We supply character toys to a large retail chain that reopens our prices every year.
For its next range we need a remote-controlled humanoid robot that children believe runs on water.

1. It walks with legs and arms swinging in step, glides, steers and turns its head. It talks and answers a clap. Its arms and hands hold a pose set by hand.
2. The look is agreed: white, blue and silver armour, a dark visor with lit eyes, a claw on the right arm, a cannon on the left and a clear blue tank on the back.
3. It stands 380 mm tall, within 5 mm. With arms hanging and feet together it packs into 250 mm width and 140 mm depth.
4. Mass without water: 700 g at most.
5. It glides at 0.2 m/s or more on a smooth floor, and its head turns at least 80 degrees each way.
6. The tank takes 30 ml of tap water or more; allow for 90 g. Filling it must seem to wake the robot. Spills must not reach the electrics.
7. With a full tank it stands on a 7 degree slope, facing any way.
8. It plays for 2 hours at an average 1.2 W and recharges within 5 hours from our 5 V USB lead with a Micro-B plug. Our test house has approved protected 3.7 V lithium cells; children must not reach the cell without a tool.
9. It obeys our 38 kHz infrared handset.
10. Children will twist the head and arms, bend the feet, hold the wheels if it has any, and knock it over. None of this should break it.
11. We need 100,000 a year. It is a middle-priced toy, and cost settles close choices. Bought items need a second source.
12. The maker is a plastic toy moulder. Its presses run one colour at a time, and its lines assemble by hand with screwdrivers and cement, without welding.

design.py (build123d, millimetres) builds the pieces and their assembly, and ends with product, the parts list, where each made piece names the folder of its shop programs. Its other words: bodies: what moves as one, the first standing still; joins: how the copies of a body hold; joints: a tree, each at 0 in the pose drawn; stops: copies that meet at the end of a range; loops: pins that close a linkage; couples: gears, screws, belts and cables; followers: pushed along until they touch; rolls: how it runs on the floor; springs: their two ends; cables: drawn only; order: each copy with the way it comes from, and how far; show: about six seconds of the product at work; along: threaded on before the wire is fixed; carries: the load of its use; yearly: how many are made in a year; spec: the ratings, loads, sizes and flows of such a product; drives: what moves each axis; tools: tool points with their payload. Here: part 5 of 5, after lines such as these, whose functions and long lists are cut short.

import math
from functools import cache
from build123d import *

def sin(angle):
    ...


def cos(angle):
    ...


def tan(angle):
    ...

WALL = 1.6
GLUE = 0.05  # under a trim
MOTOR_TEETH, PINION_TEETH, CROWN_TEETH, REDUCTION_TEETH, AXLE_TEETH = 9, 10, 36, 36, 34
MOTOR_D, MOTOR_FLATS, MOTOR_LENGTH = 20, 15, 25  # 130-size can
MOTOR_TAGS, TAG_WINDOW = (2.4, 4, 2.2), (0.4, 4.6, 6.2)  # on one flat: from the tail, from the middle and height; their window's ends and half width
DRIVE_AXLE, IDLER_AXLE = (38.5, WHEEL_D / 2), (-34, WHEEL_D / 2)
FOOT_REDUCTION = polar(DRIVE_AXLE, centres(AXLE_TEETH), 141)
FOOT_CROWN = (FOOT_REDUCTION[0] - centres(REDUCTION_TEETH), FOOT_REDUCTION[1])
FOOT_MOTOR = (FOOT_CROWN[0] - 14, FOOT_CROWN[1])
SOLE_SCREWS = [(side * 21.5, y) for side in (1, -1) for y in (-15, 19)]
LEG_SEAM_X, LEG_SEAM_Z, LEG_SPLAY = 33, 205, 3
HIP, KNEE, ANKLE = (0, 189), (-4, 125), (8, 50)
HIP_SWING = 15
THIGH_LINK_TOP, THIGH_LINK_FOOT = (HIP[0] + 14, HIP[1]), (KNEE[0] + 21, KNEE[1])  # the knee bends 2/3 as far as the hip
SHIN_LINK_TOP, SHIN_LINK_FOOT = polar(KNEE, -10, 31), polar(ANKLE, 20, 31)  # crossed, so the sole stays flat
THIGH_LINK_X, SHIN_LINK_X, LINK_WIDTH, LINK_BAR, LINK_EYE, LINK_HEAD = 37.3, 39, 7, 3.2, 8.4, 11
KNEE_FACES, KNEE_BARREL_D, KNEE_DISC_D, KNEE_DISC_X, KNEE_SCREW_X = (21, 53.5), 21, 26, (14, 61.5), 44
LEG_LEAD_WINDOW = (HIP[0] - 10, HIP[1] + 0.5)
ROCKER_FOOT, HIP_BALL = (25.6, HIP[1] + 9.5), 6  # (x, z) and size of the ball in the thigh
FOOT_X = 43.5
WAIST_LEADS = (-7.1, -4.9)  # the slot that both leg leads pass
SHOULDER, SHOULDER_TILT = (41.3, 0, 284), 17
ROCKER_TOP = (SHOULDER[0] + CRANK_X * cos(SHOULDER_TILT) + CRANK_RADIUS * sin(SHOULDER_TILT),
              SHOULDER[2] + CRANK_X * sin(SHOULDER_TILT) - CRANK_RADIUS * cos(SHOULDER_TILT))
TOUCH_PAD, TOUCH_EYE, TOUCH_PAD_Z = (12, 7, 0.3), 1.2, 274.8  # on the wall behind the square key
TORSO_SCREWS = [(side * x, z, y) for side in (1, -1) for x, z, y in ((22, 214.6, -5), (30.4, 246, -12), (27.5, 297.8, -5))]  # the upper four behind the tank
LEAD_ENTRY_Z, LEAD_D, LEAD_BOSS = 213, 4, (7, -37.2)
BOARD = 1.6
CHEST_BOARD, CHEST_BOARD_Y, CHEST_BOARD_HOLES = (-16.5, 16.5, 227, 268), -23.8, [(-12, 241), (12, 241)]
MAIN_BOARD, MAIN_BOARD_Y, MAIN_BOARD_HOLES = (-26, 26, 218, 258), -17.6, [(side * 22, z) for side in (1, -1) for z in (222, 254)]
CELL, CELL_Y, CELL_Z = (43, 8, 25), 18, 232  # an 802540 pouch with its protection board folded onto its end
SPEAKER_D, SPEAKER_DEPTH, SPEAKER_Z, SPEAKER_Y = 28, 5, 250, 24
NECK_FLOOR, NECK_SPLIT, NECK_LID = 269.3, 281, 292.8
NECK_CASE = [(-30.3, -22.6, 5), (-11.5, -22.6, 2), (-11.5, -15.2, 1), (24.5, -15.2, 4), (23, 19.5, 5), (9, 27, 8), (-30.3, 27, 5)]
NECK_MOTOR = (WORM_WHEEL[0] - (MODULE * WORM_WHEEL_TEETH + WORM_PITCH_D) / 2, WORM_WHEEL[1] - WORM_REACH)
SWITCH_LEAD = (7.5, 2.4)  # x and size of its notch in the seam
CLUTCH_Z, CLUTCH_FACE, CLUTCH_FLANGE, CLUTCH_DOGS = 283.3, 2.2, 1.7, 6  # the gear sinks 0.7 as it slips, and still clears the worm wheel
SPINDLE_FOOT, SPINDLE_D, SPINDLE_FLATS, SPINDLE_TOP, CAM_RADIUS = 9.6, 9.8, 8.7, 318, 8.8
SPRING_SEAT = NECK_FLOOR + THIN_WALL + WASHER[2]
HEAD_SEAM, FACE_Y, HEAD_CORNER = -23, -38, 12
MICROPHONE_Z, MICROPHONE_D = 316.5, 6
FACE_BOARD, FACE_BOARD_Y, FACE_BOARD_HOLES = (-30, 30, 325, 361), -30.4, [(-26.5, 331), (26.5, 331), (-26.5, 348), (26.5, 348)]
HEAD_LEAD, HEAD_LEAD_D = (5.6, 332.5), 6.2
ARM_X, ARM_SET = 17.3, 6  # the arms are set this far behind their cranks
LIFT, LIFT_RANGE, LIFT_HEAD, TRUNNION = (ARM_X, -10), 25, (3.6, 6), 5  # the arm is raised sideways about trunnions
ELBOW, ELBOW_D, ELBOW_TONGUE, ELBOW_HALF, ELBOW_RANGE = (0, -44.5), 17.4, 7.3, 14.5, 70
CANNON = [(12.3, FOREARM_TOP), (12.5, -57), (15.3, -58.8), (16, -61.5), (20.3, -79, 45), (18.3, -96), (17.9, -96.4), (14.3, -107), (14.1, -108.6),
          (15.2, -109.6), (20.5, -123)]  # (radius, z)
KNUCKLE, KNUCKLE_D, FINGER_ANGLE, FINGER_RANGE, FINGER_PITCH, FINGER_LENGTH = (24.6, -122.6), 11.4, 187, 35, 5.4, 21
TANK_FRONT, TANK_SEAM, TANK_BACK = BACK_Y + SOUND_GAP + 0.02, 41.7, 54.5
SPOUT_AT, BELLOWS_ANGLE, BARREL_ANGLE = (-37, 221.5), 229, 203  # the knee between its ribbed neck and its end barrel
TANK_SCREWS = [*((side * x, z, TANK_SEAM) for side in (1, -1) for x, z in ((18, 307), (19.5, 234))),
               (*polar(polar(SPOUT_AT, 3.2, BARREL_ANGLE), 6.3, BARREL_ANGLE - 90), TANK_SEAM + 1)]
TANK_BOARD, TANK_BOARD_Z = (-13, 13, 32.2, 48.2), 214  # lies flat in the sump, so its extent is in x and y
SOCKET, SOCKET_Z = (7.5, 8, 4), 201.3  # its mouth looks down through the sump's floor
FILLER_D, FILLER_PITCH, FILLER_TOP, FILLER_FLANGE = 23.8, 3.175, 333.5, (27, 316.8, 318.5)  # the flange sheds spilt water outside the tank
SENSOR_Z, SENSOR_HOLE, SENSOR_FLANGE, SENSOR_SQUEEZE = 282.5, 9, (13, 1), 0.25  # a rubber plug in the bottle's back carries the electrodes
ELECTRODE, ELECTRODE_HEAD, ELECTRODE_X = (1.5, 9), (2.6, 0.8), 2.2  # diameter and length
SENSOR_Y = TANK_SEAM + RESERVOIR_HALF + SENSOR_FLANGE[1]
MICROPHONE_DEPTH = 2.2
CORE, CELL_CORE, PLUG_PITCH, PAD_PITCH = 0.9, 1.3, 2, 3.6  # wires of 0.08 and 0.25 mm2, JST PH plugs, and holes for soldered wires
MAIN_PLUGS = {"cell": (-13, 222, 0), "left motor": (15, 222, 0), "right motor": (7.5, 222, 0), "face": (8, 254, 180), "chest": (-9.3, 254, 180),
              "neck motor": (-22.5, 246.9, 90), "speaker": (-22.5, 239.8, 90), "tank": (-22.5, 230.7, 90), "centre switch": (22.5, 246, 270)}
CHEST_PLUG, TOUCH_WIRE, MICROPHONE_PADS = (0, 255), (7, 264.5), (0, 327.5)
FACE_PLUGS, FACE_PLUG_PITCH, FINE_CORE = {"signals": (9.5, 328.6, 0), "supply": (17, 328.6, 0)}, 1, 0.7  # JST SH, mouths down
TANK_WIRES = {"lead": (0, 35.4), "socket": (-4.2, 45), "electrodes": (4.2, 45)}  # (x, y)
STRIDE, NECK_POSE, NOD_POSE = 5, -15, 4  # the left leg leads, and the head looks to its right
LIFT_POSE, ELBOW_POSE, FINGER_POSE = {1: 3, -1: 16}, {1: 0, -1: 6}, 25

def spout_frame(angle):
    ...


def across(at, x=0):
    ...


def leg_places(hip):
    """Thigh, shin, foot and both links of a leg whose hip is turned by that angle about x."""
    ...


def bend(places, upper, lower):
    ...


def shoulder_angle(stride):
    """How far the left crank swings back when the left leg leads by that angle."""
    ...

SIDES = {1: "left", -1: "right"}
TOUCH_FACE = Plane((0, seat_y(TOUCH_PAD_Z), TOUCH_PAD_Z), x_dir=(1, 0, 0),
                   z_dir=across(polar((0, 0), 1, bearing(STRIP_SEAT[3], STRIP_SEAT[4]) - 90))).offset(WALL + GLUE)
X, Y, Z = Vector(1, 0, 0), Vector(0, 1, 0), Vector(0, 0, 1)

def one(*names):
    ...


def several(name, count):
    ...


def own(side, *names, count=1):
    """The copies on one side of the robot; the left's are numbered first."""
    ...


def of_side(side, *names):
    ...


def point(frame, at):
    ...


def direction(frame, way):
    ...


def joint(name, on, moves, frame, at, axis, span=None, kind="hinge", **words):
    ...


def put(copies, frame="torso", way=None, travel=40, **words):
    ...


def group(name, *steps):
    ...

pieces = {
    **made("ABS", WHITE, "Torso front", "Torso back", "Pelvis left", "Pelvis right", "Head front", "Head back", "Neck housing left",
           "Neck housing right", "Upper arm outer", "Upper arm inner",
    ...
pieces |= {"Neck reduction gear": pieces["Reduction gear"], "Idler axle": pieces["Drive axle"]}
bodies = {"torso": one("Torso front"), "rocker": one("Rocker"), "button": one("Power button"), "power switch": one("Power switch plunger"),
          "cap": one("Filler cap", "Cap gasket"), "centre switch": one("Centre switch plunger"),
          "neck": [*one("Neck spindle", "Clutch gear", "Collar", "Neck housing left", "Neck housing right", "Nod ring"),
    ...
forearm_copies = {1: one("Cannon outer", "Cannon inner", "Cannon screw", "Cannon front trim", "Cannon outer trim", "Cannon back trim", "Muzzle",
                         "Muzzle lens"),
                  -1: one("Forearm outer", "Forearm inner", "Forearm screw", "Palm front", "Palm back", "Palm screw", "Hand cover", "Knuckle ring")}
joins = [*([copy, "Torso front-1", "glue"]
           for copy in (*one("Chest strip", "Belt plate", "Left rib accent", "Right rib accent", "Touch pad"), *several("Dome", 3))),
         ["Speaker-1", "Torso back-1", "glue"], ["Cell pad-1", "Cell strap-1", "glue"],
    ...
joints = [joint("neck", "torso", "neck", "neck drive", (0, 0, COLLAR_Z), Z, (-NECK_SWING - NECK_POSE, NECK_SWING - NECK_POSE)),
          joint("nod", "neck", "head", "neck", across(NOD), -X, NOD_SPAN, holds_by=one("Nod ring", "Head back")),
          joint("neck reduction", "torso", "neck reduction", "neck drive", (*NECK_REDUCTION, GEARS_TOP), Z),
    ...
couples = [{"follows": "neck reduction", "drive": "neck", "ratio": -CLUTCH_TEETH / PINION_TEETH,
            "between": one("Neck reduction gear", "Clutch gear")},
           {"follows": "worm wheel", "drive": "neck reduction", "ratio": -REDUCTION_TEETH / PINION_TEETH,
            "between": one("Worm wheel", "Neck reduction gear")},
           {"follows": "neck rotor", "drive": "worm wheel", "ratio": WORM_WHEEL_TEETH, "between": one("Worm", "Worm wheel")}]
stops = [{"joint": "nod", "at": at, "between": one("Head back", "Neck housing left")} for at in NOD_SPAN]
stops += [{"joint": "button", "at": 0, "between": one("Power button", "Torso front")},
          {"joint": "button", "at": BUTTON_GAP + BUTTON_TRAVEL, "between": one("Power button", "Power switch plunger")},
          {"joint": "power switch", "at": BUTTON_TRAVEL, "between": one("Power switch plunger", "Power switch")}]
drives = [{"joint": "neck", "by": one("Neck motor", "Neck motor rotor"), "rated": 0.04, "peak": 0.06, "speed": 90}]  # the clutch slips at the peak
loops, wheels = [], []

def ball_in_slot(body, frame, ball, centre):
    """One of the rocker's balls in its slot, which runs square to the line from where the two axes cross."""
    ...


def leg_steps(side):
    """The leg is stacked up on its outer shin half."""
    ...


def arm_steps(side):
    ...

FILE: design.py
for side, name in SIDES.items():
    thigh_, shin_, foot_, drive_, crank_, shoulder_, upper_, forearm_ = (f"{name} {link_name}"
            for link_name in ("thigh", "shin", "foot", "drive", "crank", "shoulder", "upper arm", "forearm"))
    bodies |= {thigh_: [*of_side(side, "thigh outer", "thigh inner", "thigh plate"), *own(side, "Thigh pin"), *own(side, "Thigh screw", count=2)],
               shin_: [*of_side(side, "shin outer", "shin inner"), *own(side, "Ankle ring", "Shin pin", "Ankle screw"),
                       *own(side, "Shin screw", count=2)],
               foot_: [*of_side(side, "foot outer", "foot inner"),
                       *own(side, "Foot pin", "Sole", "Drive case left", "Drive case right", "Foot motor"),
                       *own(side, "Foot screw", "Drive case screw", "Drive mount screw", "Gear pin", count=2),
                       *own(side, "Sole screw", count=len(SOLE_SCREWS))],
               f"{thigh_} link": own(side, "Thigh link"), f"{shin_} link": own(side, "Shin link"),
               f"{name} wheels": [*own(side, "Drive axle", "Axle gear"), *own(side, "Drive wheel", "Tyre", count=2)],
               f"{name} idlers": [*own(side, "Idler axle"), *own(side, "Idler wheel", count=2)],
               f"{name} reduction": own(side, "Reduction gear"), f"{name} crown": own(side, "Crown gear"),
               f"{name} rotor": own(side, "Foot motor rotor", "Motor pinion"),
               crank_: own(side, "Crank"),
               shoulder_: [*of_side(side, "shoulder front", "shoulder back", "front panel", "back panel"),
                           *own(side, "Shoulder peg", "Shoulder ring", "Crank screw", "Shoulder screw", "Lift ring")],
               upper_: own(side, "Upper arm outer", "Upper arm inner"), forearm_: [*forearm_copies[side], *own(side, "Elbow ring", "Elbow screw")]}
    joins += [[*of_side(side, "thigh plate", "thigh outer"), "glue"], [*own(side, "Ankle ring"), *of_side(side, "shin outer"), "glue"],
              [*own(side, "Upper arm inner", "Upper arm outer"), "glue"],
              [*of_side(side, "front panel", "shoulder front"), "glue"], [*of_side(side, "back panel", "shoulder back"), "glue"],
              [*own(side, "Pelvis pin"), f"Pelvis {name}-1", "press"],
              [*own(side, "Motor pinion", "Foot motor rotor"), "press"], [*own(side, "Axle gear", "Drive axle"), "press"],
              *([copy, *own(side, f"{kind} axle"), "press"] for kind in ("Drive", "Idler") for copy in own(side, f"{kind} wheel", count=2)),
              *([*pair, "press"] for pair in zip(own(side, "Tyre", count=2), own(side, "Drive wheel", count=2)))]
    hip_span = [end + side * STRIDE for end in (-HIP_SWING, HIP_SWING)]
    knee_span, ankle_span = ([bend(leg_places(hip), *links) - bend(leg_places(-side * STRIDE), *links) for hip in (-HIP_SWING, HIP_SWING)]
                             for links in (("thigh", "shin"), ("shin", "foot")))
    shoulder_span = [side * (shoulder_angle(stride) - shoulder_angle(STRIDE)) for stride in (-HIP_SWING, HIP_SWING)]
    lift_span, elbow_span = (-LIFT_POSE[side], LIFT_RANGE - LIFT_POSE[side]), (-ELBOW_POSE[side], ELBOW_RANGE - ELBOW_POSE[side])
    # Hips, knees, ankles and shoulders are one linkage, which the feet move and their gears' drag holds
    joints += [joint(f"{name} hip", "torso", thigh_, "torso", across(HIP, side * LEG_SEAM_X), X, hip_span, holds_by="load"),
               joint(f"{name} knee", thigh_, shin_, thigh_, across(KNEE, side * KNEE_SCREW_X), X, knee_span, holds_by="load"),
               joint(f"{name} ankle", shin_, foot_, shin_, across(ANKLE, side * FOOT_X), X, ankle_span, holds_by="load"),
               joint(f"{thigh_} link", "torso", f"{thigh_} link", "torso", across(THIGH_LINK_TOP, side * THIGH_LINK_X), X),
               joint(f"{shin_} link", thigh_, f"{shin_} link", thigh_, across(SHIN_LINK_TOP, side * SHIN_LINK_X), X),
               *(joint(f"{name} {body}", foot_, f"{name} {body}", drive_, across(at), axis) for body, at, axis in
                 (("wheels", DRIVE_AXLE, X), ("idlers", IDLER_AXLE, X), ("reduction", FOOT_REDUCTION, X), ("crown", FOOT_CROWN, X),
                  ("rotor", FOOT_MOTOR, Y))),
               joint(shoulder_, "torso", crank_, crank_, (0, 0, 0), X, shoulder_span, holds_by="load"),
               joint(f"{name} arm raise", crank_, shoulder_, shoulder_, (0, 0, 0), -X, holds_by=own(side, "Shoulder ring", "Crank"),
                     after={f"{name} arm lift": lift_span[1]}),
               joint(f"{name} arm lift", shoulder_, upper_, shoulder_, (side * LIFT[0], 0, LIFT[1]), -side * Y, lift_span,
                     holds_by=own(side, "Lift ring", "Upper arm outer")),
               joint(f"{name} elbow", upper_, forearm_, upper_, across(ELBOW, side * ARM_X), -X, elbow_span,
                     holds_by=own(side, "Elbow ring", "Upper arm inner"))]
    # The rocker's cross bar stops that whole linkage on the pelvis's ribs; an arm that is forced further lands its crank on the torso, and slips
    stops += [*({"joint": f"{name} {axis}", "at": round(at, 2), "between": one("Rocker", "Pelvis left")}
                for axis, span in (("hip", hip_span), ("knee", knee_span), ("ankle", ankle_span), ("shoulder", shoulder_span)) for at in span),
              {"joint": f"{name} arm lift", "at": lift_span[0], "between": [*own(side, "Upper arm inner"), *of_side(side, "shoulder front")]},
              {"joint": f"{name} arm lift", "at": lift_span[1], "between": own(side, "Upper arm outer", "Shoulder peg")},
              *({"joint": f"{name} elbow", "at": at, "between": [*own(side, "Upper arm outer"), forearm_copies[side][0]]} for at in elbow_span)]
    loops += [{"between": [f"{thigh_} link", shin_], "at": point(shin_, across(THIGH_LINK_FOOT, side * THIGH_LINK_X)), "axis": list(X)},
              {"between": [f"{shin_} link", foot_], "at": point(foot_, across(SHIN_LINK_FOOT, side * SHIN_LINK_X)), "axis": list(X)},
              ball_in_slot(thigh_, thigh_, (side * ROCKER_FOOT[0], 0, ROCKER_FOOT[1]), across(HIP)),
              ball_in_slot(crank_, crank_, (side * ROCKER_TOP[0], 0, ROCKER_TOP[1]), (0, 0, SHOULDER[2] - SHOULDER[0] * tan(SHOULDER_TILT)))]
    couples += [{"follows": f"{name} reduction", "drive": f"{name} wheels", "ratio": -AXLE_TEETH / PINION_TEETH,
                 "between": own(side, "Reduction gear", "Axle gear")},
                {"follows": f"{name} crown", "drive": f"{name} reduction", "ratio": -REDUCTION_TEETH / PINION_TEETH,
                 "between": own(side, "Crown gear", "Reduction gear")},
                {"follows": f"{name} rotor", "drive": f"{name} crown", "ratio": CROWN_TEETH / MOTOR_TEETH,
                 "between": own(side, "Motor pinion", "Crown gear")}]
    drives.append({"joint": f"{name} wheels", "by": own(side, "Foot motor", "Foot motor rotor"), "rated": 0.015, "peak": 0.08, "speed": 980})
    wheels += [[f"{name} wheels", own(side, "Tyre", count=2)[0]], [f"{name} idlers", own(side, "Idler wheel", count=2)[0]]]
joints.append(joint("fingers", "right forearm", "fingers", "right forearm", (-KNUCKLE[0], 0, KNUCKLE[1]), Y,
                    (-FINGER_POSE, FINGER_RANGE - FINGER_POSE), holds_by=one("Knuckle ring", "Fingers")))

# The legs' plugs go through the windows of the open pelvis halves, and their leads into the slot in its seam
order = [*leg_steps(1), *leg_steps(-1),
         group("pelvis", put(one("Pelvis right")), put(one("Hip axle"), way=X, travel=70), put(one("Rocker"), way=X, travel=70),
               put(one("Pelvis left"), way=X, travel=70), put(several("Pelvis screw", 2), way=X),
               *(put(own(side, "Pelvis pin"), way=side * X) for side in SIDES)), put(["@pelvis"])]
# A nest holds legs and arms until the back is screwed on
for side, name in SIDES.items():
    order += [put([f"@{name} leg"], way=side * X, travel=60), put(own(side, "Hip screw"), way=side * X), put(of_side(side, "thigh plate"), way=side * X),
              *arm_steps(side), put([f"@{name} arm"], f"{name} shoulder", side * X)]
# The tank is built and tested with the black lead on it, and the face lead's small plugs go up the spindle before the neck drive goes in.
# All leads are plugged into the main board while the back lies open beside the chest
order += [group("reservoir", put(one("Reservoir")), put(one("Sensor plug"), way=Y), put(several("Electrode", 2), way=Y)),
          group("tank cover", put(one("Tank back")), put(one("Sensor clamp"), way=-Y), put(one("Sensor clamp screw"), way=Y)),
          group("tank", put(one("Tank front")), put(["@reservoir"], way=Y), put([*one("Charge socket", "Tank board"), "Lead collar-2"], way=Y),
                put(["@tank cover"], way=Y), put(several("Tank screw", len(TANK_SCREWS)), way=Y))]
order += [group("neck drive", put(one("Neck tray")), put(several("Neck gear pin", 2), way=Z), put(one("Thrust washer"), way=Z),
                put(one("Clutch spring"), way=Z), put(one("Worm wheel"), way=Z),
                put(one("Clutch gear"), way=Z), put(one("Neck spindle"), way=Z, travel=60), put(one("Neck reduction gear"), way=Z),
                group("neck motor", put(one("Neck motor", "Neck motor rotor")), put(one("Worm"), way=Y)), put(["@neck motor"], way=Z),
                group("neck lid", put(one("Neck lid")), put(one("Centre switch", "Centre switch plunger"), way=-Z)),
                put(["@neck lid"], way=Z, travel=60), put(several("Neck case screw", 3), way=Z)),
          group("chest", put(one("Torso front")), put([*several("Dome", 3), *one("Touch pad")], way=Y, travel=60),
                put(one("Chest strip", "Belt plate", "Left rib accent", "Right rib accent"), way=-Y), put(one("Power button"), way=Y, travel=60),
                group("chest board", put(one("Chest board")), put(one("Power switch", "Power switch plunger"), way=-Y),
                      put(one("Infrared receiver"), way=-Y)),
                put(["@chest board"], way=Y, travel=60), put(several("Chest board screw", 2), way=Y),
                put(one("Main board"), way=Y), put(several("Main board screw", 4), way=Y), put(["@neck drive"], way=Y, travel=60),
                put(several("Neck mount screw", 2), way=Y, travel=60), put(["Lead collar-1"], way=Y)),
          put(["@chest"], way=-Y, travel=100),
          group("back", put(one("Torso back")), put(one("Speaker"), way=-Y), put(one("Cell"), way=-Y),
                group("cell strap", put(one("Cell strap")), put(one("Cell pad"), way=Y)), put(["@cell strap"], way=-Y),
                put(several("Cell strap screw", 2), way=-Y)),
          put(["@back"], way=Y, travel=60), put(several("Torso screw", len(TORSO_SCREWS)), way=Y),
          put(one("Collar"), way=Z), put(one("Neck housing left"), "neck", X), put(one("Head back"), "neck", -X, 80),
          put(one("Nod ring"), "neck", -X, 60),
          {"put": one("Neck housing right"), "path": [direction("neck", -12 * X), direction("neck", 50 * Y)]},
          put(several("Neck housing screw", 2), "neck", -X, 60),
          put(one("Face board"), "head", -Y), put(several("Face board screw", 4), "head", -Y),
          group("face", put(one("Head front")), put(one("Visor", "Microphone"), "head", Y), put([*one("Crest"), *several("Ear", 2)], "head", Y)),
          put(["@face"], "head", -Y), put(several("Head screw", 4), "head", Y),
          put(["@tank"], way=Y), put(several("Tank mount screw", 2), way=Y),
          group("cap", put(one("Filler cap")), put(one("Cap gasket"), way=-Z)),
          put(["@cap"], way=Z, travel=20, lead=FILLER_PITCH, at=point("torso", (0, TANK_SEAM, FILLER_TOP)))]


def lead(colours, *stops, d=CORE, of="plastic"):
    """Wires side by side through stops (frame, place, direction, step from terminal to terminal).
    Without a direction they run in line with the neighbouring stops."""
    colours, places = colours.split(), [Vector(point(frame, at)) for frame, at, *_ in stops]
    count, aside, wires = len(colours), Vector(1, 0.3, 0.2), [[] for _ in colours]
    for k, (frame, _, *ways) in enumerate(stops):
        if ways:
            heading = Vector(direction(frame, ways[0])).normalized()
        else:
            heading = ((places[k + 1] - places[k]).normalized() + (places[k] - places[k - 1]).normalized()).normalized()
        aside = (aside - heading * aside.dot(heading)).normalized()
        for n, wire in enumerate(wires):
            bundled = (aside * cos(360 * n / count) + heading.cross(aside) * sin(360 * n / count)) * (d / 2 / sin(180 / count) if count > 1 else 0)
            shift = Vector(direction(frame, ways[1])) * (n - (count - 1) / 2) if len(ways) > 1 else bundled
            wire.append([frame.replace("neck drive", "torso").replace("drive", "foot"), list(places[k] + shift), list(heading)])
    return [{"d": d, "finish": f"{colour} {of}", "through": wire} for colour, wire in zip(colours, wires)]


def in_torso(*places):
    return [("torso", at) for at in places]


def main_plug(name, empty=0):
    """The last stretch of a lead, into its plug on the main board; the plug's last ways may be empty."""
    x, z, angle = MAIN_PLUGS[name]
    step = Vector(-cos(angle), 0, sin(angle)) * PLUG_PITCH
    return [("torso", Vector(x, MAIN_BOARD_Y + BOARD + height, z) - step * (empty / 2), -Y, step) for height in (4, 0)]


def motor_tags(frame, x, y, z, way):
    """The start of a lead on the tags of the motor whose face lies there."""
    back, apart, height = MOTOR_TAGS
    return frame, (x + way * (MOTOR_FLATS / 2 + height), y - MOTOR_LENGTH + back, z), way * X, 2 * apart * Z


def leg_lead(side):
    name, window = SIDES[side], LEG_LEAD_WINDOW
    along = lambda link_name, *places: [(f"{name} {link_name}", (side * x, y, z)) for x, y, z in places]
    plug_x = MAIN_PLUGS[f"{name} motor"][0]
    return lead("red black", motor_tags(f"{name} drive", 0, *FOOT_MOTOR, 1), (f"{name} drive", (13.5, -17.5, 27)), (f"{name} drive", (10, -16, 36)),
                *along("foot", (44, -12, 43), (44.5, -2, 53), (44.8, 7.5, 59.5)), *along("shin", (45, 8, 72), (46, -4, 90), (45, -10.5, 105)),
                *along("thigh", (45, -13, 114), (46, -19, 126), (45, -12, 140), (42, -7, 158), (38, -10, 176), (33, -10, 186.5)),
                (f"{name} thigh", across(window, side * 26), -side * X),
                ("torso", across(window, side * 21), -side * X), *in_torso((side * 11, -11, 192), (side * 5, -10, 198.5), (side * 2.6, -7.2, 203)),
                *(("torso", (side * 2, sum(WAIST_LEADS) / 2, z), Z) for z in (206.5, 211)),
                *in_torso((side + 0.35 * plug_x, -6.5, 216), (plug_x - 2, -7.5, 220.5)), *main_plug(f"{name} motor"))


def face_lead():
    """Six wires from one plug on the main board; four end in the face board's signal plug, and two in its supply plug."""
    wires, front = [], FACE_BOARD_Y - BOARD
    for (x, z, _), ways, shift in zip(FACE_PLUGS.values(), (slice(0, 4), slice(4, 6)), (1, -2)):
        middle, step = x + shift * FACE_PLUG_PITCH, FACE_PLUG_PITCH * X
        wires += lead("yellow green blue white red black", ("head", (middle, front, z + 1.9), -Y - Z, step), ("head", (middle, front - 1.5, z - 4), -Z, step),
                      ("head", (11, -30.5, 321.8)), ("head", (8, -22, 327)), ("head", (HEAD_LEAD[0], -13, HEAD_LEAD[1]), Y),
                      ("neck", (4.5, -5, 328)), ("neck", (0.5, -0.5, 322.5)), ("neck", (0, 0, SPINDLE_TOP - 2), -Z), ("neck", (0, 0, NECK_FLOOR), -Z),
                      *in_torso((3, -8, 261)), *main_plug("face"), d=FINE_CORE)[ways]
    return wires


def tank_wires(name, z, way):
    return "torso", (*TANK_WIRES[name], z), way, -PAD_PITCH * X


def spout_stop(along):
    return "torso", (spout_frame(BARREL_ANGLE) * Pos(0, 0, along)).position, -Vector(cos(BARREL_ANGLE), 0, sin(BARREL_ANGLE))


# Supply: the cell gives 3.7 V and 3 A through a 1.5 A resettable fuse (cell lead), and is charged with 200 mA from USB 5 V (black lead).
# The 3.3 V rail hangs on a transistor that the button switches on and the controller holds; without it both bridges sleep, and the
# robot draws about 10 uA.
# On 3.7 V: bridge U3 drives both foot motors (leg leads), bridge U4 the neck motor and the speaker, 1 A each at stall.
# The controller reads the foot motors' current on a shunt, and ends a stride, or stops a jammed wheel, within 0.2 s of its rise.
# On 3.3 V, 0.25 A: controller and sound memory; eyes and microphone (face lead); button, touch key, infrared receiver and lamps
# (chest lead); neck centre switch (its own lead); water electrodes (black lead). Stop on the remote puts both bridges to sleep.
# The black lead is a four-core cable; its cores are drawn only where they leave its sheath
cables = [*leg_lead(1), *leg_lead(-1), *face_lead(),
          *lead("black red blue white", spout_stop(5), *in_torso((-33.5, TANK_SEAM, 225), (-26.5, 41, 228.3), (-16, 38.5, 226.5), (-5, 36, 223)),
                tank_wires("lead", TANK_BOARD_Z + BOARD, -Z)),
          *lead("black red", ("torso", (0, TANK_SEAM, SOCKET_Z + SOCKET[0]), Z, -5.6 * X), tank_wires("socket", TANK_BOARD_Z, Z)),
          *lead("blue white", tank_wires("electrodes", TANK_BOARD_Z + BOARD, Z), *in_torso((2, 47, 230), (0, 51, 240), (0, 54.4, 250), (0, 54.6, 268)),
                ("torso", (0, SENSOR_Y + ELECTRODE_HEAD[1], SENSOR_Z), Z, -2 * ELECTRODE_X * X)),
          *lead("black", ("torso", (-27.8, 0, LEAD_ENTRY_Z), -X), ("torso", (-38, 0, LEAD_ENTRY_Z), -X),
                *in_torso((-50, 4, 209), (-59, 17, 205), (-59.5, 31, 208), (-56, 38, 212.5)),
                spout_stop(13), spout_stop(5), d=LEAD_D, of="rubber"),
          *lead("black red blue white", ("torso", (-27.8, 0, LEAD_ENTRY_Z), Z), *in_torso((-26.5, 0, 221), (-24, -4, 228)), *main_plug("tank")),
          *lead("red black white", ("torso", (-14, CELL_Y - CELL[1] - GLUE, CELL_Z + 7), -Y, -2 * X),
                *in_torso((-14, 4, 242), (-10.5, 0, 246), (-6.5, -0.5, 240), (-6, 0, 226), (-8, 2, 216.5), (-14, 1.5, 216), (-15, -3, 221)),
                *main_plug("cell"), d=CELL_CORE),
          *lead("yellow yellow", ("torso", (-10.5, SPEAKER_Y - 2.4, SPEAKER_Z), -Y, 4 * Z),
                *in_torso((-12, 14, 254), (-17, 11, 261), (-24, 10, 258), (-23, 7, 247), (-21, 2, 238), (-17, -2, 236), (-19, -6, 239)),
                *main_plug("speaker")),
          *lead("red black", motor_tags("neck drive", *NECK_MOTOR, NECK_SPLIT, -1),
                *in_torso((-34.5, -22.5, 275), (-33, -18, 265), (-28, -11, 257), (-24, -7.5, 250.5)), *main_plug("neck motor")),
          *lead("white black", ("neck drive", (3, -11.5, 288.5), X), ("neck drive", (7, -11.8, 286)),
                ("neck drive", (SWITCH_LEAD[0], NECK_CASE[2][1] + 0.7, NECK_SPLIT + SWITCH_LEAD[1] / 2), -Y),
                *in_torso((9, -25, 279), (11, -24.3, 272), (12.5, -21, 266.5), (14.5, -14, 262), (19.5, -8.5, 252)), *main_plug("centre switch")),
          *lead("black red white yellow blue green", ("torso", (CHEST_PLUG[0], CHEST_BOARD_Y, CHEST_PLUG[1]), Y + Z, PAD_PITCH * X),
                *in_torso((1, -20, 259.5), (-1, -14, 262), (-7, -8.5, 259.5)), *main_plug("chest", 1)),
          *lead("green", ("torso", TOUCH_FACE.from_local_coords((TOUCH_PAD[0] / 2 - 2, 0, TOUCH_PAD[2])), Y), ("torso", (6.5, -33, 271)),
                ("torso", (TOUCH_WIRE[0], CHEST_BOARD_Y - BOARD, TOUCH_WIRE[1]), Y)),
          *lead("red black", ("head", (0, FACE_Y + WALL + GLUE + MICROPHONE_DEPTH, MICROPHONE_Z), Y, 2 * X), ("head", (0, -28, 321)),
                ("head", (MICROPHONE_PADS[0], FACE_BOARD_Y, MICROPHONE_PADS[1]), Z - Y, PAD_PITCH * X))]

product = {
    "name": "Remote-controlled biped toy robot with water backpack",
    "yearly": 100000,
    "pieces": pieces, "bodies": bodies, "joins": joins, "joints": joints, "stops": stops, "loops": loops, "couples": couples, "drives": drives,
    "followers": [{"joint": "centre switch", "between": one("Centre switch plunger", "Neck spindle"), "toward": -1},
                  {"joint": "power switch", "between": one("Power switch plunger", "Power button"), "toward": -1}],
    "springs": [{"copy": "Clutch spring-1", "from": ["torso", point("neck drive", (0, 0, SPRING_SEAT))],
                 "to": ["neck", point("neck drive", (0, 0, CLUTCH_Z))]}],
    "cables": cables,
    "carries": [{"on": one("Reservoir"), "newtons": 0.9}],  # the water, with a margin
    "tools": [{"on": "Reservoir-1", "at": point("torso", (0, TANK_SEAM, 282)), "payload_kg": 0.09},  # the arms carry nothing
              {"on": "Fingers-1", "at": point("fingers", (FINGER_LENGTH - 1, 0, 1)), "payload_kg": 0},
              {"on": "Muzzle lens-1", "at": point("left forearm", (ARM_X, 0, CANNON[-1][1] - 12)), "payload_kg": 0}],
    "rolls": {"along": list(-Y), "wheels": wheels},
    "order": order,
    "show": [{"light": True, "move": {"neck": -NECK_POSE}, "seconds": 0.5},
             {"move": {"left hip": STRIDE + 14, "roll": 35}, "seconds": 0.7}, {"move": {"left hip": STRIDE - 14, "roll": 80}, "seconds": 0.7},
             {"move": {"left hip": STRIDE + 14, "roll": 125}, "seconds": 0.7}, {"move": {"left hip": STRIDE, "roll": 150}, "seconds": 0.4},
             {"move": {"neck": 60 - NECK_POSE, "nod": 15, "left elbow": 50, "right elbow": 40, "left arm lift": 18, "right arm lift": 8,
                       "left arm raise": 45, "right arm raise": 25, "fingers": -22}, "seconds": 0.9},
             {"move": {"neck": -50 - NECK_POSE, "roll": 0}, "seconds": 1.3},
             {"move": {"neck": 0, "nod": 0, "left elbow": 0, "right elbow": 0, "left arm lift": 0, "right arm lift": 0, "left arm raise": 0,
                       "right arm raise": 0, "fingers": 0, "left hip": 0}, "seconds": 0.8}],
    "spec": {"size": [None, None, 380], "grams": 700, "volts": 3.7, "watts": 1.2, "run_hours": 2},
}
